We need a tracked bomb disposal robot for police squads: radio-controlled, with an arm, a gripper and cameras, so that nobody has to walk up to a suspicious bag. Two people lift it out of a van, so keep it to 50 kg. It must pass a 650 mm door ready for work. For train and bus aisles it has to get down to 520 mm in a few minutes, without tools. It should do about 1 m/s on pavement and climb 30 degree ramps and stairs with 180 mm risers.

The arm has to lift 15 kg off the ground close in, and 3 kg at full reach straight ahead. Full reach means at least 1.5 m beyond the foremost part of the robot, enough to get across a car seat. The jaws should take things 170 mm wide. The operator needs to see ahead and behind while driving, and needs to see the jaws both from close by and from above. It works outdoors in rain and mud for two hours on a charge, and the battery is swapped on site by hand. The squads own accessories that clamp to MIL-STD-1913 rails, so give them those on top. One stop button on the robot must halt everything and keep the arm from dropping, even if the software has hung.

We'll build 30 a year. We're a small machine shop, so nothing can have its own mould or die, and the fitters assemble with ordinary hand tools.

---

**What the brief asks in newtons**

At 50 kg, a 30 degree ramp needs 490 × 0.5 = 245 N, plus about 21 N of rolling drag. On stairs of that slope with 180 mm risers, the step edges lie 360 mm apart. With the payload, one wheel may briefly carry the whole robot: 53 × 9.81 = 520 N. The arm is ruled by 3 kg at full stretch and by 15 kg lifted off the ground.

**Tracks for stairs, wheels for pavement**

Wheels alone don't climb stairs well. Tracks alone give a narrow base: their outer edges lie 181 mm from the middle, against 290 mm for tyres set outside them. So I use both. Each 200 mm wheel slides on a 44 mm hexagon under a hand knob. With tyres the robot is 580 mm wide; without them it is 466 mm over the flipper tips' caps, and the track cleats carry it.

Each side has a 200 W gearmotor, 35:1, and a 24:48 spur pair to the rear axle; the track drives the front wheel. Rated torque is 14 N m a side, so 28 / 0.1 = 280 N at the tyres against 266 N needed. At 95 rpm the tyres give 0.99 m/s and the bare tracks 0.67 m/s, the speed of the belt's pitch line. With 520 N on one rear wheel, the outer 6004 bearing sees 520 × 138 / 42 = 1.7 kN.

**Flippers as stair bridge and outrigger**

A 555 mm wheelbase can't span three step edges, which takes 720 mm. A longer fixed track would, but it makes the robot longer all the time. Two front flippers of 276 mm bring the base to 831 mm and fold up.

They also stop the robot falling forward. At full stretch the arm and payload tip it with about 180 N m about the front axle. With the robot at 45 kg, the remaining 31 kg or so, centred near the middle, resist with 31 × 9.81 × 0.2775 = 84 N m. About the flipper tips, 545 mm ahead of the middle, they resist with roughly 166 N m against 136. The flippers then carry about 96 N m. That is above their 85 N m rating but below the 127 N m peak, and the motor's brake holds it. A friction clutch protects the reducer: 2 linings × 0.4 × 6.7 kN × 28 mm = 150 N m.

**An arm that is long only when it must be**

The lower arm is 553 mm, the forearm 1,168 mm to the wrist, and the jaws add about 380 mm. To put the jaws on the ground, the wrist stands 380 mm up and the raised elbow 943 mm. A fixed forearm would put 15 kg 1.02 m out from the elbow: 150 N m from the load alone, too much for this elbow. So the forearm telescopes by 320 mm. A powered slide would add mass far out, so it is slid by hand before a run. Two screws clamp its collar, which takes a hex key, and a knob's tip keys the tube.

Drawn 6061 tubes keep the arm light. The 50 × 2.5 lower tube sees 198 N m / 4,220 mm³ = 47 MPa.

**Joint by joint**

- **Shoulder:** 137 N m empty plus 3 × 9.81 × 2.087 = 61 makes 198 N m; it is rated at 220. An 80 W motor drives it at 3,000:1 through a belt and a size 32 strain wave set. The set's mean limit is 281 N m. The elbow's worm wheel would see 5.5 kN on its teeth here.
- **Elbow:** about 110 N m at full stretch, exactly its rating. The worm's bronze wheel weighs 500 g, against 890 g for the shoulder's bare gear set. The motor drives it at 1,800:1.
- **Wrist pitch:** rated 35 N m, peak 45. Held level, 15 kg would ask 15 × 9.81 × 0.366 = 54 N m, so heavy loads must hang.
- **Wrist roll:** 6 N m, enough for 3 kg hanging 200 mm off its axis.
- **Turret:** 35 N m from a self-locking worm head, through a clutch that slips at about 53 N m. A crossed roller ring carries the arm.
- **Jaws:** a screw swings two parallelograms. At the weakest opening, 1,400 N on the nut gives about 154 N per pad. With a friction of 0.6 that holds 185 N, against 147 N for 15 kg. That leaves too little in hand for a bomb, so for loads above 3 kg the controller closes the jaws with the drive's peak of 2,400 N, 264 N per pad, and the screw keeps the force. Each end of a nut pin then takes up to 693 N, 2.2 mm from the nut: 1.52 N m / 12.3 mm³ = 124 MPa. The drive links see 17.6 N m / 259 mm³ = 68 MPa at their pivots. Steel pins and 7075 links bear that.
- **Camera pan and tilt:** 2 N m each, which would hold 2 kg at 100 mm off the axis.

**Hull and processes for thirty a year**

With no moulds, most structural pieces are milled or turned from 6061, and from 7075 where keys, pins or threads work hard. The two hull walls are milled from 10 mm and welded to a folded 2 mm pan. Their bearing seats are bored in line afterwards, because welding moves them. Gears and worms are hardened 42CrMo4. Flat plates are laser-cut. The battery well, track guards and gripper board cover are printed in ASA, since they carry little.

A gasket seals the deck, lip seals the axles, and glands most outside cables. Two MIL-STD-1913 rails run along the deck, and the arm clamps to the same rails.

Motors, reducers, bearings, belts, tyres, cameras, radios, computer and battery are bought.

**Power that fails shut**

A 24 V, 20 Ah pack holds 480 Wh; at 220 W that is 2.2 hours. Key switch and stop button in series feed one rail, which alone supplies the relay coils and the drive boards' brakes and gate drivers. Pressing stop therefore closes the brakes and shuts off the motors without any software. Turret, wrist pitch and jaws have no brake and hold by their worms or screw.

Arm cables leave the deck by one round plug, loop past the shoulder, are strapped to the lower tube and arch over the elbow. From there the wrist's leads run inside the telescope, and a slip ring feeds the jaw motor.

**Assembly and service**

The welded hull gets its brake resistor and rear panel fittings, then its axles, drives and flipper shaft. The track and flipper belts are endless and ribbed, so they slide on together with their pulleys. Then come frames, electronics tray, deck and battery. Arm base and turret are built on the bench and clamped to the rails, and the arm follows outward. The battery comes out under a cover with four thumb screws.

**Check against the brief**

- **Mass, 50 kg:** missed on paper by about 1 kg, and to be weighed. The design figure is 45 kg, but a rough sum of the pieces gives about 51 kg with wheels and 48 without. This is the target most at risk. Over 1 kg must come out of the milled pieces, whose stiffness then has to be worked out again; until then it is lifted with the wheels off. The model below doesn't have these lighter pieces, and they must be in before a robot leaves the shop.
- **650 mm door:** met, 580 mm.
- **520 mm aisle, no tools:** met, 466 mm with the wheels off; the time is to be tested.
- **1 m/s:** met on tyres, 0.99 m/s; 0.67 m/s on bare tracks.
- **30 degree ramp:** not shown. Only 5% is in hand at 50 kg and 3% at 51, on a guessed rolling drag. That must be measured, and the motors be stronger if it is higher. Grip and stairs are to be tested.
- **3 kg, 1.5 m ahead:** met for reach, 1.65 m with the jaws wide open and about 1.7 m nearly closed. Torque isn't shown: the elbow has no margin on estimated weights, so the forearm must get lighter or its drive stronger. Forward stability is to be tested.
- **15 kg off the ground:** met for torque at the ground, and on paper for grip, with the forearm slid in and the jaws tucked about 30 degrees toward the robot, near 88 N m at the elbow. Some 130 mm up it passes 110, so the height allowed must be worked out. Straight down it asks over 120 N m, which is peak torque and for short lifts only. The forearm is set by hand beforehand, so one run can't have both this lift and full reach. The squads must be asked whether that will do; if not, the slide needs a drive. At the jaw drive's rated 1,400 N the pads would need a friction of 147 / (2 × 154) = 0.48. At its peak, which the controller uses here, they need only 147 / (2 × 264) = 0.28, to be tested on wet and muddy things.
- **170 mm objects:** met, 190 mm.
- **Views:** met, with front, rear and wrist cameras and one on a boom above the elbow.
- **Two hours:** not shown. 480 / 220 = 2.2 hours, but the 220 W is an estimate; above 240 W the pack must grow.
- **Rain and mud:** to be tested.
- **Hand battery swap:** met, four thumb screws.
- **Rails:** missed in part. The battery cover and arm base stand 1.4 mm from them, so clamps fit on only about 43 mm of each. The rails must move outward, with the arm's feet, and the antennas and the arm's socket, which stand close outside them, must make room.
- **Stop button:** met at the shoulder and elbow, which have brakes, if these hold 198 / 3,000 = 0.07 N m at the motor; their rating is still to be checked. Whether the wrist's worm holds when shaken is to be tested.
- **30 a year without moulds or dies:** met.
- **Hand tools:** missed. Bearings, pins and clinch nuts need a small press, and the hub and thrust sleeves are faced on a lathe at assembly. Unless the shop agrees to both, fits and sleeves must change.

Three trade-offs remain. To the side, the controller allows the 3 kg only out to 1.25 m, or the robot tips. On bare tracks it stands on 181 mm a side, not 290, and is 3.4 kg lighter, so the empty arm tips it at 41.6 × 9.81 × 0.181 = 74 N m. Until the operator confirms that the wheels are on, the controller therefore allows the arm only 65 N m to the side: with the arm straight and raised, that is 3 kg about 0.68 m from the turret's axis. Both limits are for level ground, so on a slope the controller keeps the arm in line with the robot. Facing down a 30 degree ramp it still tips at full stretch: the arm's height adds 17 × 9.81 × 0.39 × tan 30° = 38 N m, against 30 in hand over the flipper tips. A shorter reach for this must be set before release. On a side slope the stretched arm asks 198 × sin 10° = 34 N m of the turret, so about 10 degrees is its limit. Near 15 degrees the clutch slips and the arm swings downhill, so past 10 the controller allows only a reach that asks 35 N m or less, by the computer's inclinometer. Nothing on the arm measures the forearm's slide or the load, so the controller assumes full length and 15 kg until the operator has entered both. And the hull dips to 38 mm above the ground near the axles, about 24 mm with the wheels off.

design.py (build123d, millimetres) builds the pieces and their assembly, and ends with product, the parts list, where each made piece names the folder of its shop programs. Part 1 of 6:

FILE: design.py
"""Portable tracked bomb disposal robot: wheels outside its tracks, front flippers, a five-axis arm with a gripper, and a camera boom."""
import math
from functools import cache

from build123d import *


def polar(radius, angle, at=(0, 0)):
    return at[0] + radius * math.cos(math.radians(angle)), at[1] + radius * math.sin(math.radians(angle))


def ring(d, count, start=0):
    return [polar(d / 2, start + 360 * k / count) for k in range(count)]


def corners(x, y, at=(0, 0)):
    return [(at[0] + i * x, at[1] + j * y) for i, j in ((1, 1), (-1, 1), (-1, -1), (1, -1))]


def both_ways(half):
    return [(-x, y) for x, y in reversed(half)] + half


# ---- Fits, threads and standard parts
SLIP, TIGHT, BOND, LEAD_IN = 0.04, 0.02, 0.1, 0.5
K6, N7 = 0.01, -0.02  # a journal on its bearing's bore, a tight seat on its outside
CORD, CORD_GAP, CORD_GROOVE = 2, 1.5, 2.6  # O-rings
PITCH = {2.5: 0.45, 3: 0.5, 4: 0.7, 5: 0.8, 6: 1, 8: 1.25, 10: 1.5, 12: 1.5, 16: 1.5, 20: 1, 22: 1.5, 35: 1.5, 36: 1.5}
CORE = {2.5: 2.05, 3: 2.5, 4: 3.3, 5: 4.2, 6: 5, 8: 6.8, 10: 8.5, 12: 10.5, 16: 14.5, 35: 33.5, 36: 34.5}
CLEAR = {2.5: 2.9, 3: 3.4, 4: 4.5, 5: 5.5, 6: 6.6, 8: 9, 12: 12.2}
B3000, B3802, B6004, B6804, B6805, B688 = (10, 26, 12), (15, 24, 7), (20, 42, 12), (20, 32, 7), (25, 37, 7), (8, 16, 5)
TIP_JOURNAL, TIP_SEAT = B688[0] + K6 / 2, B688[1] + N7 / 2
B7000, B7005, B7201, SLEWING, OUTPUT_BEARING, SHIM = (10, 26, 8), (25, 47, 12), (12, 32, 10), (35, 95, 15), (60, 76, 8), 0.5
AXLE_SEAL, HUB_SEAL, TURRET_SEAL, ELBOW_SEAL, WRIST_SEAL = (25, 42, 7), (24, 32, 4), (55, 68, 7), (32, 47, 7), (28, 35, 4)
# DIN 6885 keys: shaft, width, height, length, depth in the shaft
AXLE_KEY, FLIPPER_KEY, CLUTCH_KEY = (20, 6, 6, 16, 3.5), (20, 6, 6, 18, 3.5), (20, 6, 6, 32, 3.5)
ELBOW_KEY, WRIST_KEY, MOTOR_KEY, SMALL_KEY = (25, 8, 7, 25, 4), (25, 8, 7, 18, 4), (12, 4, 4, 12, 2.5), (10, 3, 3, 18, 1.8)
ROLL_KEY, INPUT_KEY = (20, 4, 4, 8, 2.5), (15, 5, 3, 14, 1.9)  # low ones, for hollow shafts
SINGLE, PAIR = (0,), (0, 180)  # where a shaft's keys lie
GLAND_H, GLAND_TAIL = 22, 8
MIDDLE = [(0, 0)]
RIGHT, LEFT = SIDES = (1, -1)

FLIPPER_ANGLE, LOWER_ANGLE, FORE_ANGLE, BOX_ANGLE, GRIP_ANGLE = -13.8, 104, -38.7, -26, -7.5
BOOM_ANGLE, HEAD_ANGLE, CAMERA_ANGLE = 43.5, 27.5, -78.5
JAW_GAP, PACKAGE_AT = 54, (245, -44)

# ---- Running gear; sizes that end in _Y count from the robot's middle plane
WHEELBASE, AXLE_Z, TYRE_D, TYRE_W, RIM_D, TYRE_STRETCH, KNOBS, KNOB_H = 555, 100, 200, 72, 142, 4, 32, 6
AXLE_X = WHEELBASE / 2
GEAR_Y, BEARING_Y, ARM_Y, TRACK_Y, HUB_Y, FLANGE_Y = 89, 110, 132, 141, 152, 181
FLIPPER_BELT_Y, SHAFT_END_Y, PLATE_Y, WHEEL_Y = 185, 204, 207, 216
TRACK_W, FLIPPER_BELT_W, FLIPPER = 40, 20, 276
BELT_PITCH, BELT_BACK, BELT_CORD, GUIDE_W, GUIDE_H = 10, 3, 0.92, 6, 4  # T10 with a guide rib
BELT_TOOTH = [(0.5, -2.8), (0.5, 2.8), (-2.5, 1.7), (-2.5, -1.7)]
PULLEY_TEETH, TIP_TEETH, TRACK_CLEATS, FLIPPER_CLEATS, TRACK_CLEAT_H, FLIPPER_CLEAT_H = 42, 12, 35, 19, 17, 12
PULLEY_R, TIP_R = (n * BELT_PITCH / math.tau for n in (PULLEY_TEETH, TIP_TEETH))
PULLEY_D, TIP_D = (round(2 * (r - BELT_CORD), 2) for r in (PULLEY_R, TIP_R))
PULLEY_GAP, PULLEY_GAP_DEPTH, PULLEY_FLANK, PULLEY_GAP_R = 6.57, 3.4, 25, 1.55  # DIN 7721 T10; the root radius is an end mill's
HUB_D, HUB_HEX, KNOB_THREAD, CARTRIDGE_D, DISC_D, DISC_T, TIP_WHEEL_D = 54, 44, 36, 50, 128, 6, 68
KNOB_HOLLOW, PULLEY_HOLLOW = (24, 20), 115
CARTRIDGE_SCREWS, PULLEY_SCREWS, HUB_HOLES, RIM_SCREWS = ring(63, 4, 45), ring(70, 4), ring(70, 8), ring(114, 10)
FLIPPER_PULLEY_SCREWS = HUB_HOLES[1::2]
FLIPPER_POSTS = [(127, 31), (170, 25), (214, -18.5), (170, -25), (127, -31)]
FLIPPER_EYE, FLIPPER_WINDOW = (133, 0), [(180, -17), (244, -7), (244, 10), (180, 20)]
ARM_T, PLATE_T, ARM_HUB_R, ARM_HUB_L, ARM_SLIT, ARM_CLAMP_SCREW, TIP_END_R = 6, 5, 24, 19, 2, (16.5, 12.5), 15
ECCENTRIC_D, ECCENTRIC, ECCENTRIC_SCREW_L = 21, 1, 5  # the tip roller's bushes take up the flipper belt
TIP_SPACER, TIP_RIM_D, TIP_RIM_W, TIP_HUB_D, TIP_CAP_T, TIP_CAP_SCREWS = 2.5, 58, 8, 29, 2, ring(22.4, 3, 60)
TIP_WHEEL_Y, TIP_HUB_L = PLATE_Y + PLATE_T + TIP_SPACER, 2 * B688[2] + TIP_SPACER
HUB_BEARING_YS = (HUB_Y + HUB_SEAL[2], SHAFT_END_Y - 2 * B6804[2], SHAFT_END_Y - B6804[2])
FRAME_X, FRAME_T, FRAME_RAIL, STRUT_W, TAKE_UP, FRAME_WASHER = -15, 6, 10, 5, 13, (8.4, 16, 1.6)
FRAME_Y = TRACK_Y + (TRACK_W - FRAME_T) / 2  # the frame stands in the track's middle plane
SKID_L, GUIDE_L, SKID_W, SKID_H, SKID_SOLE, SKID_PLAY, SKID_FACE = 420, 224, 24, 14, 5, 0.1, 63.2  # the skids' faces lie this far under and over the axles
RAIL_EDGE, SKID_DROP = SKID_FACE - SKID_SOLE, SKID_FACE - SKID_SOLE - 4.5  # and so do the frame's edges and the skids' screws
FRAME_BOLTS, SIDE_PLATE_SCREWS, HANDLE_SCREWS = [(-100, 22), (100, 22)], corners(79, 12, (0, 16)), [(-56, 39), (56, 39)]
SKID_SCREWS, GUIDE_SCREWS = (-150, 0, 150), (-95, 95)
STRUTS = [((top, -8), (foot, -SKID_DROP)) for top, foot in ((-96, 0), (96, 0), (-108, -127), (104, 166))]
HANDLE_D, HANDLE_H, HANDLE_R = 10, 53, 15
GUARD = [(130, 88), (190, 61), (222, 61), (222, 159), (130, 156)]
GUARD_H, GUARD_SINK, GUARD_SCREWS = 44, 2.9, [(165, 95), (165, 140)]

# ---- Hull
WALL_Y, WALL_T, WALL_TOP, GASKET_T, DECK_T, DECK_L = 110, 10, 171, 2, 4, 610
GASKET_FREE, COVER_GAP, COVER_GASKET_FREE, BATTERY_PAD_FREE = 2.5, 2, 3, 8  # rubber and foam before they are squeezed
HULL_Y, DECK_Z = WALL_Y + WALL_T, WALL_TOP + GASKET_T + DECK_T
WALL = both_ways([(129, 86), (231, 38), (305, 38), (341, 74), (341, 137), (307, WALL_TOP)])
WALL_POCKETS = [[(-105, 100), (-19, 100), (-19, 158), (-105, 158)], [(-11, 100), (75, 100), (75, 158), (-11, 158)],
                [(95, 100), (133, 100), (157, 89), (157, 158), (95, 158)], [(177, 82), (232, 82), (236, 158), (177, 158)],
                [(-157, 89), (-125, 102), (-125, 158), (-157, 158)],
                [(-232, 60), (-218, 60), (-177, 80), (-177, 158), (-197, 158), (-197, 112), (-240, 112)], [(-300, 48), (-253, 48), (-253, 66), (-318, 66)]]
END_POCKETS = {RIGHT: [[(-322, 134), (-207, 134), (-207, 158), (-298, 158)], [(260, 136), (320, 136), (298, 158), (260, 158)], [(238, 48), (288, 48), (288, 66), (238, 66)]],
               LEFT: [[(-260, 134), (-223, 134), (-223, 158), (-260, 158)], [(234, 48), (300, 48), (318, 66), (210, 66)]]}  # between each wall's own mounts
PAN_T, PAN_R, NOSE_X, BELLY_Z = 2, 3, 338, 90
PAN = both_ways([(130, BELLY_Z + 1), (234, 42), (303, 42), (NOSE_X - 1, 76), (NOSE_X - 1, 134), (301, WALL_TOP - 1), (282, WALL_TOP - 1)])
PANEL_HOLE, DRIVE_CAMERA, STOP_BUTTON, MAIN_SWITCH = 22.3, (0, 110), (-55, 110), (55, 110)  # IEC 60947-5-1 panel holes
DECK_PITCH = 57
WALL_SCREWS = [(DECK_PITCH * k, s * (WALL_Y + WALL_T / 2)) for s in SIDES for k in range(-5, 6)]
LIP_SCREWS = [(s * 291, DECK_PITCH * k) for s in SIDES for k in (-1, 0, 1)]
DECK_SCREWS = WALL_SCREWS + LIP_SCREWS
RAIL = both_ways([(7.8, 0), (7.8, 3.3), (10.6, 6.1), (10.6, 6.6), (7.8, 9.4)])  # MIL-STD-1913
RAIL_X, RAIL_Y, RAIL_L, RAIL_H, RAIL_SLOT, RAIL_PITCH, RAIL_SLOTS = 10, 74, 460, 9.4, 5.25, 10, 45
RAIL_SCREWS = [(x, 0) for x in (-210, -50, -10, 180, 220)]
ANTENNAS, ARM_SOCKET, ANTENNA_POST_H = [(-101, -99), (-101, 99)], (82, -99.5), 80
ARM_SOCKET_HOLE, ARM_SOCKET_FLANGE, ARM_SOCKET_SCREWS = 19.5, 28.6, corners(11.5, 11.5)  # MIL-DTL-26482, shell 14
BATTERY_X, BATTERY, BATTERY_Z, WELL_T = -142, (106, 104, 118), 95.5, 2.5
BATTERY_SOCKET, BATTERY_GROMMET, BATTERY_LEAD_HOLE = (25, 112), (-219.5, -30), 18
WELL_SCREWS = corners(61, 35)
COVER_X, COVER, COVER_ROOF, COVER_EAR = -179, (214, 124, 44), 2, 22
COVER_SCREWS = [(-78, -70), (-78, 70), (116, -35), (116, 35)]
CLINCH_HOLE = {4: 5.4, 5: 6.4}
TRAY_X, TRAY, TRAY_SCREWS = 26, (204, 208, 8), corners(80, 35)
BAYS = [(x, y) for y in (-70, 0, 70) for x in (-51, 51)]
BOARD, BOARD_HOLES, JOINT_BOARD, JOINT_BOARD_HOLES, BOARD_T = (100, 64), corners(46, 28), (80, 36), corners(36, 14), 1.6
MODULE_H = (28, 22, 18)  # computer, command radio, video transmitter
DUMP_RESISTOR, DUMP_AT, DUMP_FOOT, DUMP_SCREWS = (50, 29, 15), (272, 152), 2.5, [(-19.85, 10.7), (19.85, -10.7)]  # on the left wall, its heat sink
# The boards' keyed sockets, and how high each kind stands
POWER_PLUGS = {"battery": (-42, 0), "supply 1": (20, -8), "supply 2": (31, -8), "supply 3": (31, -24), "dump": (17, -20.5), "stop": (-32, 26), "switch": (-35, 15),
               "camera": (-22, 26), "bus 1": (-11, 26), "bus 2": (2, 26), "bus 3": (16, 26), "bus 4": (32, 26)}
DRIVE_PLUGS = {"supply": (18, -25), "motor A": (-29, -28), "motor B": (-29, 28), "sense A": (45, -15), "sense B": (45, 15),
               "encoder A": (35, -27), "encoder B": (45, 0), "bus": (14, 27), "link": (30, 27)}
JOINT_PLUGS = {"in": (-28, 0), "out": (28, 0), "motor A": (-13, -13), "motor B": (-13, 13), "encoder": (-35.5, 0), "camera": (35.5, 0)}
PLUG_H = {"battery": 18, "supply": 18, "motor": 13, "dump": 13, "link": 10, "sense": 10, "encoder": 10, "bus": 10, "stop": 10, "switch": 18, "camera": 10}

# ---- Drives
MODULE, PINION_TEETH, AXLE_TEETH, TURRET_TEETH, BACKLASH, GEAR_W, PINION_W = 1.5, 24, 48, 72, 0.1, 10, 12
DRIVE_CENTRES, TURRET_CENTRES = (MODULE * (PINION_TEETH + n) / 2 for n in (AXLE_TEETH, TURRET_TEETH))
DRIVE_ANGLE, MOUNT_ANGLE = {RIGHT: -5, LEFT: 50}, {RIGHT: 55, LEFT: -10}
MOUNT_H, MOUNT_T, MOUNT_SINK, MOUNT_LEGS, MOTOR_PILOT, MOTOR_SCREWS = 23, 5, 5.2, ring(64, 2), 25, ring(35, 4, 45)
DRIVE_MOTOR, FLAT_MOTOR = [(42, 55), (40, 75), (38, 30)], [(42, 43), (48, 24), (46, 18)]  # gearhead, motor, brake; the flat motor is brushless
FLAT_MOTOR_L, WORM_HEAD_D, WORM_HEAD_T, WORM_HEAD_CENTRES = sum(length for _, length in FLAT_MOTOR), 47, 28, 25
SLIM_MOTOR, BRAKED_SLIM_MOTOR, SLIM_PILOT, SLIM_SCREWS = [(32, 34), (30, 44)], [(32, 38), (30, 26), (28, 14)], 16, ring(26, 4, 45)
JAW_MOTOR, JAW_MOTOR_SCREWS = [(22, 28), (21.6, 38)], ring(17, 3)
# Strain wave gears. The flippers have the hollow unit SHG-25-2UH, the shoulder the bare cup set CSG-32-2A in a case of its own.
WAVE_D, WAVE_L, WAVE_FACE, WAVE_PILOT, WAVE_OUTPUT, WAVE_SHAFT, WAVE_BORE, WAVE_RATIO = 110, 26, 39, 60, 90, 38, 29, 160
WAVE_SCREWS, WAVE_OUTPUT_SCREWS = ring(102, 12, 15), ring(77, 16)
SPLINE_D, SPLINE_T, SPLINE_SEAT, SPLINE_PILOT, SPLINE_SCREWS = 110, 14, 2, 90, ring(100, 16, 11.25)
CUP_D, CUP_L, CUP_BOSS, CUP_BOSS_T, CUP_BORE, CUP_SCREWS, GENERATOR = 82, 44, 52, 3.2, 26, ring(40, 8), (-21, 1)
SPLINE_BACK, CUP_END, GEAR_CASE_END, GEAR_CAP_T, GEAR_CAP_SCREWS = SPLINE_SEAT - SPLINE_T, SPLINE_SEAT - CUP_L, -55, 4, ring(83.5, 8)
GEAR_CASE_D, GEAR_FLANGE_D, GEAR_FLANGE_T, HEAD_FLANGE_T, BEARING_SHOULDERS = 91, 113, 9, 14, (64, 71)
INPUT_BEARING_Z, INPUT_BEARING_SCREWS, ENCODER_TUBE = 5, ring(30, 2), (6, 136)
OUTPUT_SCREWS, OUTPUT_PILOT, BRACKET_GRIP = ring(48, 8, 22.5), 32, 12.5
BELT_CENTRES, FLIPPER_BELT_CENTRES, SMALL_PULLEY, LARGE_PULLEY, SET_SCREW_L = 72, 82, 24, 36, 6  # belts 295-5M and 315-5M
FLIPPER_MOTOR_ANGLE, CASE_H, CASE_T = 155, 36, 8
FLIPPER_MOTOR = polar(FLIPPER_BELT_CENTRES, FLIPPER_MOTOR_ANGLE)
CASE_LEGS = [polar(46, 30), polar(60, 120), polar(60, 210), polar(46, 300)]
# The flippers' clutch slips at about 150 N m: two linings, friction 0.4, under a disc spring that is pressed from 4.5 to 3 high, 6.7 kN
LINING, CLUTCH_SPRING, CLUTCH_SPRING_H, CLUTCH_D, CLUTCH_HEX, CLUTCH_THREAD = (44, 68, 4), (36, 71, 2.5), 3, 88, 38, 35
CLUTCH_FLANGE, CLUTCH_DISC_T, PRESSURE_PLATE_T, CLUTCH_NUT_H, CLUTCH_L = 6, 3, 4, 9, 35
CLUTCH_DISC_Z = CLUTCH_FLANGE + LINING[2]
PRESSURE_PLATE_Z = CLUTCH_DISC_Z + CLUTCH_DISC_T + LINING[2]
CLUTCH_SPRING_Z = PRESSURE_PLATE_Z + PRESSURE_PLATE_T
CLUTCH_Y = WALL_Y - CASE_H - WAVE_FACE
CLUTCH_KEY_Y = CLUTCH_Y - (CLUTCH_L + 1) / 2
ENCODER_SCREWS, ENCODER_GAP = ring(34, 2), 1

# ---- Arm base and turret, heights from the floor
TURRET_X, BASE_W, BASE_Z, BASE_TOP, SLEWING_Z, TURRET_TOP, TURRET_GEAR_Z = 180, 124, 181, 241, 218, 262, 188
BASE = [(-225, BASE_Z), (82, BASE_Z), (82, 205), (48, BASE_TOP), (-192, BASE_TOP), (-225, 212)]
BASE_FEET, FOOT_Y, CLAMP_SCREW_Z = (-188, 36), 84.5, 192
FLOOR_SCREWS = [(-219, 35), (-219, -35), (66, 35), (66, -35)]
SLEWING_OUTER, SLEWING_INNER, TURRET_SCREWS = ring(83, 8, 22.5), ring(45, 8), corners(28, 18.5)
TURRET_STOP_ANGLE, TURRET_STOP_HALF, TURRET_STOP_T, TURRET_STOP_H = 22.5, 11, 7, 12  # the dog meets it 3 degrees past the turret's range
TURRET_DOG, TURRET_DOG_R, TURRET_STOP_SCREWS, TURRET_STOP_SINK = 43, 4, SLEWING_OUTER[1::6], 4
SLEWING_SINK, SLEWING_SCREWS = 4.4, [q for q in SLEWING_OUTER if q not in TURRET_STOP_SCREWS]  # RU66: outer ring counterbored, inner ring tapped
TURRET_HUB_SCREWS, TURRET_HUB_SINK = ring(15, 4, 45), 22
# The turret's clutch slips at about 53 N m: two linings, friction 0.4, under a disc spring that is pressed from 4.6 to 4.1 high, 2.3 kN
THIN_LINING, TURRET_SPRING, TURRET_SPRING_H, TURRET_FLANGE_Z, TURRET_FLANGE_T, TURRET_HUB_Z = (44, 68, 2), (36, 71, 2), 4.1, 207, 3.5, TURRET_GEAR_Z - 1
TURRET_WEB_Z = TURRET_FLANGE_Z - THIN_LINING[2] - CLUTCH_DISC_T
TURRET_PLATE_Z = TURRET_WEB_Z - THIN_LINING[2] - PRESSURE_PLATE_T
TURRET_NUT_H = TURRET_PLATE_Z - TURRET_SPRING_H - TURRET_HUB_Z
TURRET_MOTOR_SCREWS, TURRET_MOTOR_ANGLE, BASE_BOARD_X = corners(14, 14), 15, -152
BASE_GLANDS, BASE_SIDE_GLANDS = [(-168, 38), (-115, 38)], [(-134, 220), (-42, 212), (-5, 212)]
TURRET_BLANKS, TURRET_BLANK_Y = both_ways([(17.5, 254.5)]), -32.5

# ---- Arm; in each link's frame x runs along it and z points to the robot's right
SHOULDER_Z, SHOULDER_R, SHOULDER_BACK, SHOULDER_FLOOR, SHOULDER_FRONT, SHOULDER_COVER_T = 390, 45, -25, -12, 45, 4
SHOULDER = both_ways([(38, TURRET_TOP - SHOULDER_Z), (50, -112), (50, -75), (SHOULDER_R, 0)])
SHOULDER_COVER_SCREWS = both_ways([polar(40.5, 45), polar(45, -22.5), (13, -121)]) + [polar(40.5, 90)]
SHOULDER_GLAND, MOTOR_CAP_SCREWS, CAP_CIRCLE, ENCODER_CAP_H, GLAND_SEAT = (-100, 30), corners(12.5, 13.5), 50, 14, 20
MOTOR_CAP_L = SHOULDER_FLOOR + MOUNT_H + FLAT_MOTOR_L - SHOULDER_FRONT - SHOULDER_COVER_T
LOWER_ARM, LOWER_TUBE, LOWER_WALL, TUBE_BACK, ELBOW_BACK, LOWER_PLANE, FORE_PLANE = 553, 50, 2.5, 50, 21, -60, 10
SOCKET_FROM, SOCKET_TO, SOCKET_L, SOCKET_FLANGE, SOCKET_FLOOR, SOCKET_PIN = 64, 500, 75, 64, 4, 45
SOCKET_SCREWS, ELBOW_HEAD_FACE, STRAP_X = corners(26, 26), -35, 232
# Worm sets: module, teeth, the worm's pitch diameter, face width, centre distance
ELBOW_SET, WRIST_SET = (2, 40, 24, 18, 52.2), (1.25, 50, 16, 12, 39.4)
ELBOW_WORM_STEPS, WRIST_WORM_STEPS = (14, 24, 24, 42.5), (12, 22, 30, 64)  # from the middle to: end of thread, front bearing, back bearing, tail
WORM_BEVEL = math.tan(math.radians(30))
ELBOW_WORM_X, WRIST_DROP = ELBOW_SET[4], WRIST_SET[4]
ELBOW_R, ELBOW_HALF, ELBOW_ROOM, ELBOW_HUB, ELBOW_LIP, ELBOW_TOP = 53, 28, 88, 13, 3, 40
RING_FLAT, RING_FLAT_ANGLE = 48, 49  # a flat on the wheel's ring makes room for the motor
THRUST_SLEEVE_L = ELBOW_TOP - ELBOW_WORM_STEPS[2] - B7201[2]
ELBOW_CAP_SCREWS, BOX_SCREWS = [polar(48.5, a) for a in (78, 136, 194, 252, 310)], corners(17, 22, (ELBOW_WORM_X, 0))
BOX_X, BOX_Y, BOX_BACK, BOX_FRONT, BOX_RING = (-14, 88), (-26.5, 137), -27.8, 46, (44, 66)
BOX_WALL, BOX_FLOOR, BOX_APRON, BOX_CORNER, LID_GAP, LID_GASKET_FREE, LID_SINK = 3, 6, 8, 14, 1.2, 1.5, 4
LID_SCREWS, ELBOW_BOARD = [(-10, 133), (84, 133), (-10, 78), (84, 78), (-10, 32), (84, 10), (24, -22.5), (62, -22.5)], (17, 90)  # four in the box, four in the housing
LID = [(BOX_Y[0], 10), (BOX_Y[0], 46), (6, 46), (17, 41.5), (28, 46), (76, 46), (87, 41.5), (98, 46), (BOX_Y[1], 46), (BOX_Y[1], 10)]
ELBOW_GALLERY, ELBOW_GALLERY_D = (76.5, 8), 10
ELBOW_GLANDS, BOOM_GLAND = [(65, -1), (65, -19.5), (65, 17.5)], (-8, 37.6)
FORE_TURN = FORE_ANGLE - BOX_ANGLE
FOREARM, OUTER_TUBE, INNER_TUBE, INNER_WALL, EXTENSION, BUSH_PIN = 1168, 45, 40, 2.5, 320, (0, 7)
OUTER_FROM, OUTER_TO, INNER_FROM, INNER_TO, FORE_SOCKET, FORE_PIN = 78, 515, 425, 1007, 122, 104
COLLAR_FROM, COLLAR_L, COLLAR_D, COLLAR_SCREWS, KEY_KNOB_X = 493, 50, 56, [(9, -33), (39, -33)], 531
WRIST_R, WRIST_HALF, WRIST_ROOM, WRIST_HUB, WRIST_BACK, WRIST_FLANGE = 61, 21, 68, 10, -66, -34
WRIST_CAP_SCREWS = [polar(56, a) for a in (70, 110, 232, 308)]
WRIST_MOTOR_X, MOTOR_ROOM = -4, 37  # the motor's face from the neck's shoulder, and its bore
NOSE_L, NOSE_SEAL, BUSH_SEAL = 6, 2.8, -5  # the inner tube's nose, and the O-rings' places from the tube's ends
SEAL_LEAD_IN = (0.6, 1.4)  # width and depth of the cone by which the nose's O-ring enters
NECK_L, NECK_BOX, NECK_W, NECK_SPIGOT, NECK_SCREWS = 140, 96, 46, (34, 28), (-58, -46)
NECK_CLAMP_SCREWS, NECK_GLAND, WRIST_FLANGE_SCREWS = [(-131, -27.5), (-113, -27.5)], (-14, -19), ring(38, 4, 45)
NECK_GALLERIES, HUB_GLAND, HUB_GLAND_TURN = [(-23, 8), (-23, -8)], (-18, 23.5), -14
NECK_BLANKS, WRIST_BLANKS = [(-55, -18), (-37, -18)], [(35, 28), (34, -11), (-24, 26)]  # threads for accessories, shut by screws
WRIST_CAMERA, WRIST_CAMERA_TILT, WRIST_CAMERA_SCREWS = (-47, 86), 8, [(-8, 0), (8, 0)]

# ---- Gripper; lengths count from the wrist's axis
GRIP_PLANE, BODY_FROM, BODY_TO, BODY_H, BODY_NEAR, BODY_FAR, BODY_PLATE_T = -62, -44, 66, 46, 28, -60, 4
ROLL_MODULE, ROLL_TEETH, ROLL_PINION_TEETH, ROLL_BEARINGS, ROLL_MOTOR_X = 1, 37, 37, (-18, 57), -14
ROLL_CENTRES = ROLL_MODULE * (ROLL_TEETH + ROLL_PINION_TEETH) / 2
ROLL_PINION_Z, ROLL_PINION_L = 6, 18
ROLL_ENCODER, ROLL_MAGNET = (8, 6.5), (6, 2.5)  # on the pinion's axis, which turns as the spindle does
BODY_SCREWS, GRIP_BOARD_X, BOARD_COVER_SCREWS = both_ways([(17, 21), (18, -54)]), 10, [(-47, 13), (47, -13)]
BOARD_SPACER, BOARD_COVER_H = (3.2, 6, 4), 31  # room under the board for its pins, and over it for the leads to bend
SPINDLE_FROM, SPINDLE_TO, SPINDLE_NOSE, PALM_FROM, PALM_SCREW_X, PALM_H, JAW_MOTOR_X, JAW_TANG = -36, 146, 32, 132, 140, 30, 137, 3
PALM = [(154, -25), (175, -41), (189, -41), (216, -23), (216, 23), (189, 41), (175, 41), (154, 25)]
DRIVE_PIVOT, IDLER_STEP, LINK, LINK_T, LINK_PLAY, LEVER_ANGLE, LINK_OPEN, NUT_PIN_Y = (182, 34), (26, -16), 110, 4, 0.2, -120, 60, 12
LINK_ANGLE = math.degrees(math.asin(JAW_GAP / 2 / LINK))
FINGER = [(-7, -7), (34, -31), (92, -31), (92, -24), (45, -18), (8, 7), (-7, 7)]
PAD, NUT, LEAD_THREAD, OVERTRAVEL = (54, 26, 3), (14, 34), (163, 201), 0.4

# ---- Camera boom and head
BOOM_BOLT, BOOM_DOWEL, BOOM_MOUTH, BOOM_PLANE, BOOM_TUBE, BOOM_FREE, BOOM_SEAT, KNUCKLE = (101, 25), (103.5, 35.5), (120, 137), 34, 30, 93, 30, 172
KNUCKLE_R, KNUCKLE_T, KNUCKLE_RANGE, KNUCKLE_PIN_R = 19, 12, (-20, 60), 11.5
PAN_FROM, PAN_TO, PAN_D, YOKE_FROM, YOKE_L, YOKE_W, TILT_X, FOOT_T = 25, 82, 56, 84, 229, 86, 169, 14
YOKE_STRAIGHT = YOKE_L - 20
PAN_BORE, PAN_SCREWS, PAN_GLAND = 49, ring(54.4, 4, 45), (42, 26.7)
YOKE_IN, YOKE_OUT, YOKE_WALL, HEAD_BOARD_X = 54, 92, 2.5, 80
YOKE_SCREWS, YOKE_LID_SCREWS = [(8, -22), (8, 22)], [(x, y) for x in (24, 132, 190) for y in (-38, 38)]
SERVO_D, SERVO_L, SERVO_FACE, SERVO_SCREWS, SERVO_OUTPUT_SCREWS = 48, 26, 6, ring(41, 4, 45), ring(22, 4, 45)
CAMERA_D, CAMERA_BORE, CAMERA_FRONT, CAMERA_BACK, CAMERA_SEAL, CAMERA_WALL, WINDOW_D = 98, 94, 65, -97, -87, 3, 54
SADDLE_X, ZOOM_SCREWS, LINER, ACCESS_HOLE = SERVO_FACE - 4 - YOKE_IN, [(0, 12), (0, 38)], (7, 8), 8
LAMPS, LAMP_D, LAMP_L, LAMP_GROMMET = [(21, 72), (-21, 72)], 32, 60, (0, -14)
LAMP_SCREWS = ZOOM_SCREWS  # a driver reaches them through the holes opposite


def nut_x(link_angle):
    """Where the jaw nut stands when the links are swung out by this angle."""
    return DRIVE_PIVOT[0] + (DRIVE_PIVOT[1] - NUT_PIN_Y) * math.tan(math.radians(link_angle + LEVER_ANGLE + 90))


def lead_angle(worm_set):
    return math.asin(worm_set[0] / worm_set[2])


def worm_lead(worm_set):
    return math.pi * worm_set[0] / math.cos(lead_angle(worm_set))


# ================================================================ Features
CUT = Mode.SUBTRACT
ON, UNDER = (Align.CENTER, Align.CENTER, Align.MIN), (Align.CENTER, Align.CENTER, Align.MAX)
FACING = {"+Z": Rot(0, 0, 0), "-Z": Rot(180, 0, 0), "+X": Rot(0, 90, 0), "-X": Rot(0, -90, 0), "+Y": Rot(-90, 0, 0), "-Y": Rot(90, 0, 0)}


def spots(side, level, points=MIDDLE):
    """Places on the face that looks toward side at this level; the points give the two other coordinates."""
    k = "XYZ".index(side[1])
    return [Pos(*p[:k], level, *p[k:]) * FACING[side] for p in points]


def moved(points, by):
    return [(x + by[0], y + by[1]) for x, y in points]


def level(z):
    return Plane.XY.offset(z)


def boss(places, d, height):
    with Locations(*places):
        Cylinder(d / 2, height, align=ON)


def drill(places, d, depth):
    with Locations(*places):
        Cylinder(d / 2, depth, align=UNDER, mode=CUT)


def tap(places, d, depth):
    """A blind thread, with its core hole two pitches deeper."""
    drill(places, d, depth)
    drill(places, CORE[d], depth + 2 * PITCH[d])


def counterbore(places, d, sink, depth):
    """A screw's clearance hole, with room for its head."""
    drill(places, CLEAR[d], depth)
    drill(places, 1.5 * d + 2, sink)


def seat(places, d, depth):
    """A fitting bore with its lead-in."""
    drill(places, d, depth)
    with Locations(*places):
        Cone(d / 2, d / 2 + LEAD_IN, LEAD_IN, align=UNDER, mode=CUT)


def outline(points, radius=0, mode=Mode.ADD):
    """A polygon with rounded corners, in the open sketch."""
    face = Face(Wire.make_polygon(points))
    face = face if face.normal_at().Z > 0 else Face(Wire.make_polygon(points[::-1]))
    add(face.fillet_2d(radius, face.vertices()) if radius else face, mode=mode)


def span(x, y, radius=0, mode=Mode.ADD):
    outline([(x[0], y[0]), (x[1], y[0]), (x[1], y[1]), (x[0], y[1])], radius, mode)


def lobe(a, ra, b, rb, mode=Mode.ADD):
    """Two circles and the tangents between them, in the open sketch."""
    way = math.degrees(math.atan2(b[1] - a[1], b[0] - a[0]))
    turn = math.degrees(math.acos((ra - rb) / math.dist(a, b)))
    p, q = [polar(ra, way + t, a) for t in (turn, 180, -turn)], [polar(rb, way + t, b) for t in (-turn, 0, turn)]
    add(Face(Wire([Edge.make_three_point_arc(*p), Edge.make_line(p[2], q[0]), Edge.make_three_point_arc(*q), Edge.make_line(q[2], p[0])])), mode=mode)


def blend(sketch, radius, *near):
    """Rounds the sketch's corners that lie nearest to these points, or all of them."""
    ends = [(e.position_at(t), e.tangent_at(t)) for e in sketch.edges() for t in (0, 1)]
    sharp = ShapeList(v for v in sketch.vertices() if Vector.cross(*[t for at, t in ends if (at - Vector(v)).length < 1e-4]).length > 0.1)
    fillet([sharp.sort_by_distance((*p, 0))[0] for p in near] or sharp, radius)


def turned(outside, inside=(), start=0, edge=LEAD_IN):
    """Revolves steps of (diameter, up to z) about z from start, and chamfers their outer corners."""
    def steps(rows):
        return [(d / 2, z) for (d, top), low in zip(rows, [start] + [r[1] for r in rows]) for z in (low, top)]
    points = [Vector(p) for p in steps(outside) + steps(inside or [(0, outside[-1][1])])[::-1]]
    section = []
    for a, b, c in zip(points[-1:] + points, points, points[1:] + points):
        broken = edge and b.X and (b - a).cross(c - b).Z > 0 and min((b - a).length, (c - b).length) > 2.5 * edge
        section += [b + (a - b).normalized() * edge, b + (c - b).normalized() * edge] if broken else [b]
    revolve(Face(Wire.make_polygon([(p.X, 0, p.Y) for p in section])), Axis.Z)


def keyway_top(key):
    return key[0] / 2 - key[4] + key[2] + 0.3


def keyway(key, low, high, turns=SINGLE):
    """The keyways of a hub, the first toward +x."""
    with Locations(*[Pos(0, 0, low) * Rot(0, 0, a) for a in turns]):
        Box(keyway_top(key), key[1], high - low, align=(Align.MIN, Align.CENTER, Align.MIN), mode=CUT)


def key_place(key, z):
    return spots("+X", key[0] / 2 - key[4], [(0, z)])[0]


def key_pair(key, z):
    return [Rot(0, 0, a) * key_place(key, z) for a in PAIR]


def key_seat(key, z, turns=SINGLE, square=False):
    """The round-ended seats of keys in a shaft, the first toward +x; a square-ended key needs a longer one."""
    for a in turns:
        with BuildSketch(Rot(0, 0, a) * key_place(key, z)) as slot:
            SlotOverall(key[3] + key[1] * square, key[1])
        extrude(slot.sketch, key[2], mode=CUT)


def gear_face(module, teeth, helix=0):
    """Involute teeth of 20 degrees, one of them on +x."""
    pitch_r = module * teeth / 2 / math.cos(helix)
    pressure = math.atan(math.tan(math.radians(20)) / math.cos(helix))
    base, root, tip = pitch_r * math.cos(pressure), pitch_r - 1.25 * module, pitch_r + module
    foot = max(base, root + 0.35 * module)

    def half(r):
        roll = math.acos(base / r)
        return math.degrees(math.pi / 2 / teeth - BACKLASH / 2 / pitch_r + math.tan(pressure) - pressure - math.tan(roll) + roll)
    heel, step, edges = half(foot) + math.degrees(0.14 * module / root), 360 / teeth, []
    for k in range(teeth):
        up, down = ([polar(r, k * step + s * half(r)) for r in (foot, (foot + tip) / 2, tip)] for s in (-1, 1))
        gap = [polar(root, k * step + a) for a in (heel, step / 2, step - heel)]
        edges += [Edge.make_line(polar(root, k * step - heel), up[0]), Edge.make_three_point_arc(*up),
                  Edge.make_three_point_arc(up[2], polar(tip, k * step), down[2]), Edge.make_three_point_arc(*down[::-1]),
                  Edge.make_line(down[0], gap[0]), Edge.make_line(gap[0], gap[2])]
    return Face(Wire(edges))


def meshing(turn, toward, teeth, pinion_teeth):
    """The turn of a pinion that stands toward this angle from a gear which is turned so."""
    return toward + 180 + 180 / pinion_teeth - (turn - toward) * teeth / pinion_teeth


# ================================================================ Hull
def mount_legs(side):
    motor = polar(DRIVE_CENTRES, DRIVE_ANGLE[side], (-AXLE_X, AXLE_Z))
    return [polar(x, MOUNT_ANGLE[side], motor) for x, _ in MOUNT_LEGS]


def wall(side):
    """Its two seats are bored after welding, in line with those opposite."""
    axles = [(-AXLE_X, AXLE_Z), (AXLE_X, AXLE_Z)]
    with BuildPart() as p:
        with BuildSketch():
            outline(WALL, 3)
        extrude(amount=WALL_T)
        with BuildSketch():
            for pocket in WALL_POCKETS + END_POCKETS[side]:
                outline(pocket, 8)
        extrude(amount=WALL_T - 2.5, mode=CUT)
        seat(spots("+Z", WALL_T, axles), CARTRIDGE_D, WALL_T)
        drill(spots("-Z", 0, [q for a in axles for q in moved(CARTRIDGE_SCREWS, a)]), 5, WALL_T)
        counterbore(spots("+Z", WALL_T, mount_legs(side)), 5, MOUNT_SINK, WALL_T)
        drill(spots("-Z", 0, moved(FRAME_BOLTS, (FRAME_X, AXLE_Z))), 8, WALL_T)
        drill(spots("-Z", 0, both_ways(GUARD_SCREWS)), 4, WALL_T)
        tap(spots("+Y", WALL_TOP, [(x, WALL_T / 2) for x, y in WALL_SCREWS if y > 0]), 4, 9)
        if side == RIGHT:
            drill(spots("-Z", 0, moved(CASE_LEGS, axles[1])), CLEAR[6], WALL_T)
        else:
            tap(spots("-Z", 0, moved(DUMP_SCREWS, DUMP_AT)), 3, 6.5)
            mirror(about=Plane.XY, mode=Mode.REPLACE)
    return p.part


def make_right_wall():
    return wall(RIGHT)


def make_left_wall():
    return wall(LEFT)


def make_hull_pan():
    with BuildPart() as p:
        with BuildSketch(Plane.XZ):
            with BuildLine():
                FilletPolyline(*PAN, radius=PAN_R + PAN_T / 2)
            trace(line_width=PAN_T)
        extrude(amount=WALL_Y, both=True)
        drill(spots("+X", NOSE_X, [DRIVE_CAMERA]) + spots("-X", -NOSE_X, [DRIVE_CAMERA, STOP_BUTTON, MAIN_SWITCH]), PANEL_HOLE, PAN_T)
        drill(spots("-Z", BELLY_Z, moved(TRAY_SCREWS, (TRAY_X, 0))), CLEAR[4], PAN_T)
        drill(spots("+Z", WALL_TOP, LIP_SCREWS), CLINCH_HOLE[4], PAN_T)
    return p.part


def make_deck_gasket():
    with BuildPart() as p:
        with BuildSketch():
            RectangleRounded(DECK_L - 4, 2 * HULL_Y, 4)
            RectangleRounded(2 * PAN[-1][0], 2 * WALL_Y, 4, mode=CUT)
        extrude(amount=GASKET_FREE)
        drill(spots("-Z", 0, DECK_SCREWS), CLEAR[4], GASKET_FREE)
    return p.part


def make_deck():
    with BuildPart() as p:
        with BuildSketch():
            RectangleRounded(DECK_L, 2 * HULL_Y, 6)
            with Locations((BATTERY_X, 0)):
                RectangleRounded(BATTERY[0] + 7, BATTERY[1] + 7, 5, mode=CUT)
        extrude(amount=DECK_T)
        rails = [q for s in SIDES for q in moved(RAIL_SCREWS, (RAIL_X, s * RAIL_Y))]
        for points, d in ((DECK_SCREWS, CLEAR[4]), (rails + moved(WELL_SCREWS, (BATTERY_X, 0)), 4),
                          (moved(COVER_SCREWS, (COVER_X, 0)), CLINCH_HOLE[5]), ([BATTERY_GROMMET], BATTERY_LEAD_HOLE), (ANTENNAS, 12.5),
                          ([ARM_SOCKET], ARM_SOCKET_HOLE), (moved(ARM_SOCKET_SCREWS, ARM_SOCKET), 3)):
            drill(spots("-Z", 0, points), d, DECK_T)
    return p.part


def make_accessory_rail():
    with BuildPart() as p:
        with BuildSketch(Plane.YZ):
            outline(RAIL)
        extrude(amount=RAIL_L / 2, both=True)
        with Locations((0, 0, RAIL_H)), GridLocations(RAIL_PITCH, 0, RAIL_SLOTS, 1):
            Box(RAIL_SLOT, 22, 3, align=UNDER, mode=CUT)
        drill(spots("+Z", RAIL_H, RAIL_SCREWS), CLEAR[4], RAIL_H)
        drill(spots("+Z", RAIL_H, RAIL_SCREWS), 8.2, RAIL_H - 4)
    return p.part


def make_battery_well():
    """It hangs from the deck, whose top is its z = 0."""
    floor = BATTERY_Z - DECK_Z
    with BuildPart() as p:
        with BuildSketch():
            RectangleRounded(BATTERY[0] + 1 + 2 * WELL_T, BATTERY[1] + 1 + 2 * WELL_T, 5)
        extrude(amount=floor - WELL_T)
        with BuildSketch():
            RectangleRounded(BATTERY[0] + 26, BATTERY[1] + 8, 8)
        extrude(amount=3)
        with BuildSketch(level(floor)):
            RectangleRounded(BATTERY[0] + 1, BATTERY[1] + 1, 3)
        extrude(amount=BATTERY[2], mode=CUT)
        drill(spots("-Z", 0, WELL_SCREWS), CLEAR[4], 3)
    return p.part


def make_battery_cover():
    length, width, height = COVER
    with BuildPart() as p:
        with BuildSketch():
            RectangleRounded(length, width, 10)
        extrude(amount=height)
        chamfer(p.edges().group_by(Axis.Z)[-1], 1.5)
        with BuildSketch() as ears:
            RectangleRounded(length, width, 10)
            for x, y in COVER_SCREWS:
                lobe((x, y), 8, (x - 20, y) if x > 0 else (x, y / 2), 8)
            blend(ears, 6, *[(length / 2, y + s * 8) if x > 0 else (x + s * 8, math.copysign(width / 2, y)) for x, y in COVER_SCREWS for s in SIDES])
        extrude(amount=COVER_EAR)
        with BuildSketch():
            RectangleRounded(length - 5, width - 5, 8.5)
        extrude(amount=height - COVER_ROOF, mode=CUT)
        with BuildSketch():  # the ears stand on the deck, the rim on its gasket
            Rectangle(length + 3, width + 3)
        extrude(amount=COVER_GAP, mode=CUT)
        drill(spots("-Z", 0, COVER_SCREWS), CLEAR[5], COVER_EAR)
    return p.part


def make_cover_gasket():
    with BuildPart() as p:
        with BuildSketch():
            RectangleRounded(COVER[0] + 2, COVER[1] + 2, 11)
            RectangleRounded(COVER[0] - 7, COVER[1] - 7, 7, mode=CUT)
        extrude(amount=COVER_GASKET_FREE)
    return p.part


def make_battery_pad():
    with BuildPart() as p:
        with BuildSketch():
            RectangleRounded(80, 80, 5)
        extrude(amount=BATTERY_PAD_FREE)
    return p.part


def make_electronics_tray():
    posts = [q for bay in BAYS for q in moved(BOARD_HOLES, bay)]
    with BuildPart() as p:
        with BuildSketch():
            RectangleRounded(*TRAY[:2], 4)
            with Locations(*BAYS):
                RectangleRounded(72, 40, 10, mode=CUT)
        extrude(amount=2)
        with BuildSketch():
            with Locations(*[q for q in posts if abs(q[0]) > 10]):
                Circle(3.3)
            with Locations(*[(0, y) for x, y in posts if 0 < x < 10]):
                SlotCenterToCenter(10, 6.6)
        extrude(amount=TRAY[2])
        boss(spots("+Z", 0, TRAY_SCREWS), 9, 6)
        drill(spots("-Z", 0, posts), 3, TRAY[2])
        drill(spots("-Z", 0, TRAY_SCREWS), 4, 6)
    return p.part


def board(size, holes):
    with BuildPart() as p:
        with BuildSketch():
            Rectangle(*size)
        extrude(amount=BOARD_T)
        drill(spots("-Z", 0, holes), 3.2, BOARD_T)
    return p.part


def make_power_board():
    return board(BOARD, BOARD_HOLES)


def make_drive_board():
    return board(BOARD, BOARD_HOLES)


def make_joint_board():
    return board(JOINT_BOARD, JOINT_BOARD_HOLES)


def make_antenna_post():
    with BuildPart() as p:
        turned([(12, -3), (9.6, 0), (26, ANTENNA_POST_H - 4), (20, ANTENNA_POST_H)], [(5.5, ANTENNA_POST_H)], start=-17)
        drill(spots("+Z", ANTENNA_POST_H), CORE[10], 65)
        drill(spots("+Z", ANTENNA_POST_H), 10, 13)
    return p.part


# ================================================================ Track drive
def make_rear_cartridge():
    with BuildPart() as p:
        turned([(CARTRIDGE_D - SLIP, HULL_Y), (74, HULL_Y + 5), (CARTRIDGE_D, HUB_Y + 20)],
               [(B6004[1] + N7, BEARING_Y + B6004[2]), (38, HUB_Y), (B6004[1] + N7, HUB_Y + 20)], start=BEARING_Y)
        drill(spots("-Z", HULL_Y, CARTRIDGE_SCREWS), CLEAR[5], 5)
    return p.part


def make_front_cartridge():
    with BuildPart() as p:
        turned([(CARTRIDGE_D - SLIP, HULL_Y), (74, HULL_Y + 5), (CARTRIDGE_D, ARM_Y - 2)], [(28.5, BEARING_Y), (B6004[1] + N7, ARM_Y - 2)], start=BEARING_Y - 6)
        drill(spots("-Z", HULL_Y, CARTRIDGE_SCREWS), CLEAR[5], 5)
        drill(spots("-Z", BEARING_Y - 6, ENCODER_SCREWS), 2.5, 6)
    return p.part


def make_rear_axle():
    with BuildPart() as p:
        turned([(20 - TIGHT, BEARING_Y), (20 + K6, HUB_Y + B6004[2]), (AXLE_SEAL[0], FLANGE_Y - 6), (20 - TIGHT, SHAFT_END_Y - 0.5)], start=GEAR_Y + 0.5)
        key_seat(AXLE_KEY, GEAR_Y + 10)
        key_seat(AXLE_KEY, FLANGE_Y + 7)
        tap(spots("-Z", GEAR_Y + 0.5) + spots("+Z", SHAFT_END_Y - 0.5), 8, 17)
    return p.part


def make_axle_gear():
    with BuildPart() as p:
        extrude(level(8) * gear_face(MODULE, AXLE_TEETH), GEAR_W)
        turned([(34, 8)], edge=0)
        seat(spots("+Z", 8 + GEAR_W), AXLE_KEY[0], 8 + GEAR_W)
        keyway(AXLE_KEY, 0, 8 + GEAR_W)
        drill(spots("-Z", 8, ring(48, 8)), 11, GEAR_W)
    return p.part


def make_pinion():
    """Keyed to the motor's shaft, and fixed there with retaining compound."""
    with BuildPart() as p:
        extrude(gear_face(MODULE, PINION_TEETH), PINION_W)
        seat(spots("-Z", 0), MOTOR_KEY[0] + SLIP, PINION_W)
        keyway(MOTOR_KEY, 0, PINION_W)
    return p.part


def make_motor_mount():
    """A bridge: the motor's face is its z = 0, its two legs stand on the wall."""
    with BuildPart() as p:
        with BuildSketch() as plan:
            Circle(23)
            lobe(MOUNT_LEGS[0], 7, MOUNT_LEGS[1], 7)
            blend(plan, 9.5)
        extrude(amount=MOUNT_T)
        boss(spots("+Z", 0, MOUNT_LEGS), 12, MOUNT_H)
        seat(spots("-Z", 0), MOTOR_PILOT, MOUNT_T)
        drill(spots("-Z", 0, MOTOR_SCREWS), CLEAR[4], MOUNT_T)
        tap(spots("+Z", MOUNT_H, MOUNT_LEGS), 5, 13)
    return p.part


def hub(start, bores):
    """The flange for the pulleys, the hexagon for the wheel and the thread for its knob."""
    end = WHEEL_Y + DISC_T - 0.5
    turned([(40, FLANGE_Y - 6)] * (start < FLANGE_Y - 6) + [(HUB_D - SLIP, FLANGE_Y), (80, FLANGE_Y + 8), (HUB_D - SLIP, WHEEL_Y), (48.5, end)],
           bores + [(CORE[KNOB_THREAD], end - 13), (KNOB_THREAD, end)], start=start)
    with BuildSketch(level(WHEEL_Y)) as flats:
        Circle(HUB_D / 2)
        RegularPolygon((HUB_HEX - 0.35) / 2, 6, major_radius=False, rotation=30, mode=CUT)
    extrude(flats.sketch, DISC_T, mode=CUT)
    drill(spots("-Z", FLANGE_Y, HUB_HOLES), 5, 8)


def make_rear_hub():
    with BuildPart() as p:
        hub(FLANGE_Y - 6, [(AXLE_KEY[0], SHAFT_END_Y)])
        keyway(AXLE_KEY, FLANGE_Y - 6, SHAFT_END_Y)
    return p.part


def make_front_hub():
    with BuildPart() as p:
        hub(HUB_Y, [(B6804[1] + N7, HUB_BEARING_YS[0] + B6804[2]), (29, HUB_BEARING_YS[1]), (B6804[1] + N7, SHAFT_END_Y)])
    return p.part


def toothed_pulley(d, teeth, width, bores):
    """With a groove for the belt's guide rib."""
    land, slope = (width - GUIDE_W) / 2 - 0.5, math.tan(math.radians(PULLEY_FLANK))
    turned([(d, land), (d - 2 * GUIDE_H - 1, width - land), (d, width)], bores, edge=0)
    half = [(d / 2 + h, PULLEY_GAP / 2 + h * slope) for h in (1, -PULLEY_GAP_DEPTH)]
    with BuildSketch() as gap:
        outline(half + [(x, -y) for x, y in reversed(half)])
        fillet(gap.vertices().group_by(Axis.X)[0], PULLEY_GAP_R)
    with BuildSketch() as gaps, PolarLocations(0, teeth):
        add(gap.sketch)
    extrude(gaps.sketch, width, mode=CUT)


def make_track_pulley():
    with BuildPart() as p:
        toothed_pulley(PULLEY_D, PULLEY_TEETH, TRACK_W, [(PULLEY_HOLLOW, TRACK_W - 6), (HUB_D + 0.1, TRACK_W)])
        drill(spots("+Z", TRACK_W, PULLEY_SCREWS), CLEAR[5], 6)
        drill(spots("+Z", TRACK_W, ring(95, 8, 22.5)), 14, 6)
    return p.part


def make_flipper_pulley():
    with BuildPart() as p:
        toothed_pulley(PULLEY_D, PULLEY_TEETH, FLIPPER_BELT_W, [(PULLEY_HOLLOW, 4), (HUB_D + 0.1, 10), (PULLEY_HOLLOW, FLIPPER_BELT_W)])
        drill(spots("+Z", 10, FLIPPER_PULLEY_SCREWS), CLEAR[5], 6)
    return p.part


def belt_place(length, r0, r1, run):
    """The place at this run along a belt's pitch line, anticlockwise from behind the first pulley; its x points outward."""
    turn = math.acos((r0 - r1) / length)
    wrap, free = r0 * (math.pi - turn), length * math.sin(turn)
    half = wrap + free + r1 * turn
    run = (run + half) % (2 * half) - half
    along = min(max(abs(run) - wrap, 0), free)
    angle = math.degrees(min(abs(run), wrap) / r0 + max(abs(run) - wrap - free, 0) / r1) - 180
    x, y = polar(r0 + (r1 - r0) * along / free, angle, (length * along / free, 0))
    way = math.copysign(1, run)
    return Pos(x, way * y) * Rot(0, 0, way * angle)

def cleated_belt(length, r1, width, cleats, cleat_h, first_tooth):
    turn = math.acos((PULLEY_R - r1) / length)
    girth = 2 * (PULLEY_R * (math.pi - turn) + length * math.sin(turn) + r1 * turn)
    teeth, back = round(girth / BELT_PITCH), BELT_BACK - BELT_CORD
    with BuildSketch() as side:
        lobe((0, 0), PULLEY_R + back, (length, 0), r1 + back)
        lobe((0, 0), PULLEY_R - BELT_CORD, (length, 0), r1 - BELT_CORD, CUT)
        with Locations(*[belt_place(length, PULLEY_R, r1, first_tooth + girth * k / teeth) for k in range(teeth)]):
            outline(moved(BELT_TOOTH, (-BELT_CORD, 0)))
        with Locations(*[belt_place(length, PULLEY_R, r1, girth * k / cleats) for k in range(cleats)]):
            outline([(0, -3.8), (back + cleat_h, -2.8), (back + cleat_h, 2.8), (0, 3.8)])
    extrude(side.sketch, width)
    with BuildSketch(level((width - GUIDE_W) / 2)) as rib:
        lobe((0, 0), PULLEY_R, (length, 0), r1)
        lobe((0, 0), PULLEY_R - BELT_CORD - GUIDE_H, (length, 0), r1 - BELT_CORD - GUIDE_H, CUT)
    extrude(rib.sketch, GUIDE_W)


def make_track():
    with BuildPart() as p:
        cleated_belt(WHEELBASE, PULLEY_R, TRACK_W, TRACK_CLEATS, TRACK_CLEAT_H, BELT_PITCH / 2)
    return p.part


def make_flipper_belt():
    with BuildPart() as p:
        cleated_belt(FLIPPER, TIP_R, FLIPPER_BELT_W, FLIPPER_CLEATS, FLIPPER_CLEAT_H, -math.radians(FLIPPER_ANGLE) * PULLEY_R)
    return p.part


def make_track_frame():
    """Its rails back the skids from end to end; its slots let it slide down, to take up the track."""
    with BuildPart() as p:
        with BuildSketch():
            span((-GUIDE_L / 2, GUIDE_L / 2), (RAIL_EDGE - FRAME_RAIL, RAIL_EDGE), 2)
            span((-SKID_L / 2 + 6, SKID_L / 2 - 6), (-RAIL_EDGE, FRAME_RAIL - RAIL_EDGE), 2)
            for s in SIDES:
                span((s * 72, s * GUIDE_L / 2), (-13, SKID_DROP), 3)
            for a, b in STRUTS:
                lobe(a, STRUT_W / 2, b, STRUT_W / 2)
            with Locations(*moved(FRAME_BOLTS, (0, TAKE_UP / 2))):
                SlotCenterToCenter(TAKE_UP, CLEAR[8], rotation=90, mode=CUT)
        extrude(amount=FRAME_T)
        drill(spots("-Z", 0, SIDE_PLATE_SCREWS + skid_screws()), 4, FRAME_T)
    return p.part


def skid_screws():
    return [(x, -SKID_DROP) for x in SKID_SCREWS] + [(x, SKID_DROP) for x in GUIDE_SCREWS]


def make_frame_post():
    with BuildPart() as p:
        turned([(18, FRAME_Y - HULL_Y)], [(CLEAR[8], FRAME_Y - HULL_Y)])
    return p.part


def make_side_plate():
    with BuildPart() as p:
        with BuildSketch():
            span((-88, 88), (-11, RAIL_EDGE - FRAME_RAIL), 3)
        extrude(amount=3)
        drill(spots("-Z", 0, SIDE_PLATE_SCREWS), CLEAR[4], 3)
        drill(spots("-Z", 0, HANDLE_SCREWS), CLEAR[5], 3)
    return p.part


def make_handle():
    x = HANDLE_SCREWS[1][0]
    with BuildPart() as p:
        with BuildLine(Plane.XZ):
            FilletPolyline((-x, 0), (-x, HANDLE_H), (x, HANDLE_H), (x, 0), radius=HANDLE_R)
        with BuildSketch(), Locations((-x, 0)):
            Circle(HANDLE_D / 2)
        sweep()
        drill(spots("-Z", 0, [(-x, 0), (x, 0)]), 5, 12)
    return p.part


def skid(length, screws):
    """A shoe astride the frame's rail. The track's teeth slide on its sole, y = 0, the guide rib in its groove. Wide holes let it grow in the sun."""
    with BuildPart() as p:
        with BuildSketch():
            outline(both_ways([(length / 2 - 10, 0), (length / 2, 3), (length / 2, SKID_H)]))
        extrude(amount=SKID_W / 2, both=True)
        Box(length, 4, GUIDE_W + 2, mode=CUT)
        with Locations((0, SKID_H, 0)):
            Box(length, 2 * (SKID_H - SKID_SOLE), FRAME_T + 2 * SKID_PLAY, mode=CUT)
        drill(spots("+Z", SKID_W / 2, [(x, SKID_FACE - SKID_DROP) for x in screws]), 5, SKID_W)
    return p.part


def make_lower_skid():
    return skid(SKID_L, SKID_SCREWS)


def make_upper_skid():
    return skid(GUIDE_L, GUIDE_SCREWS)
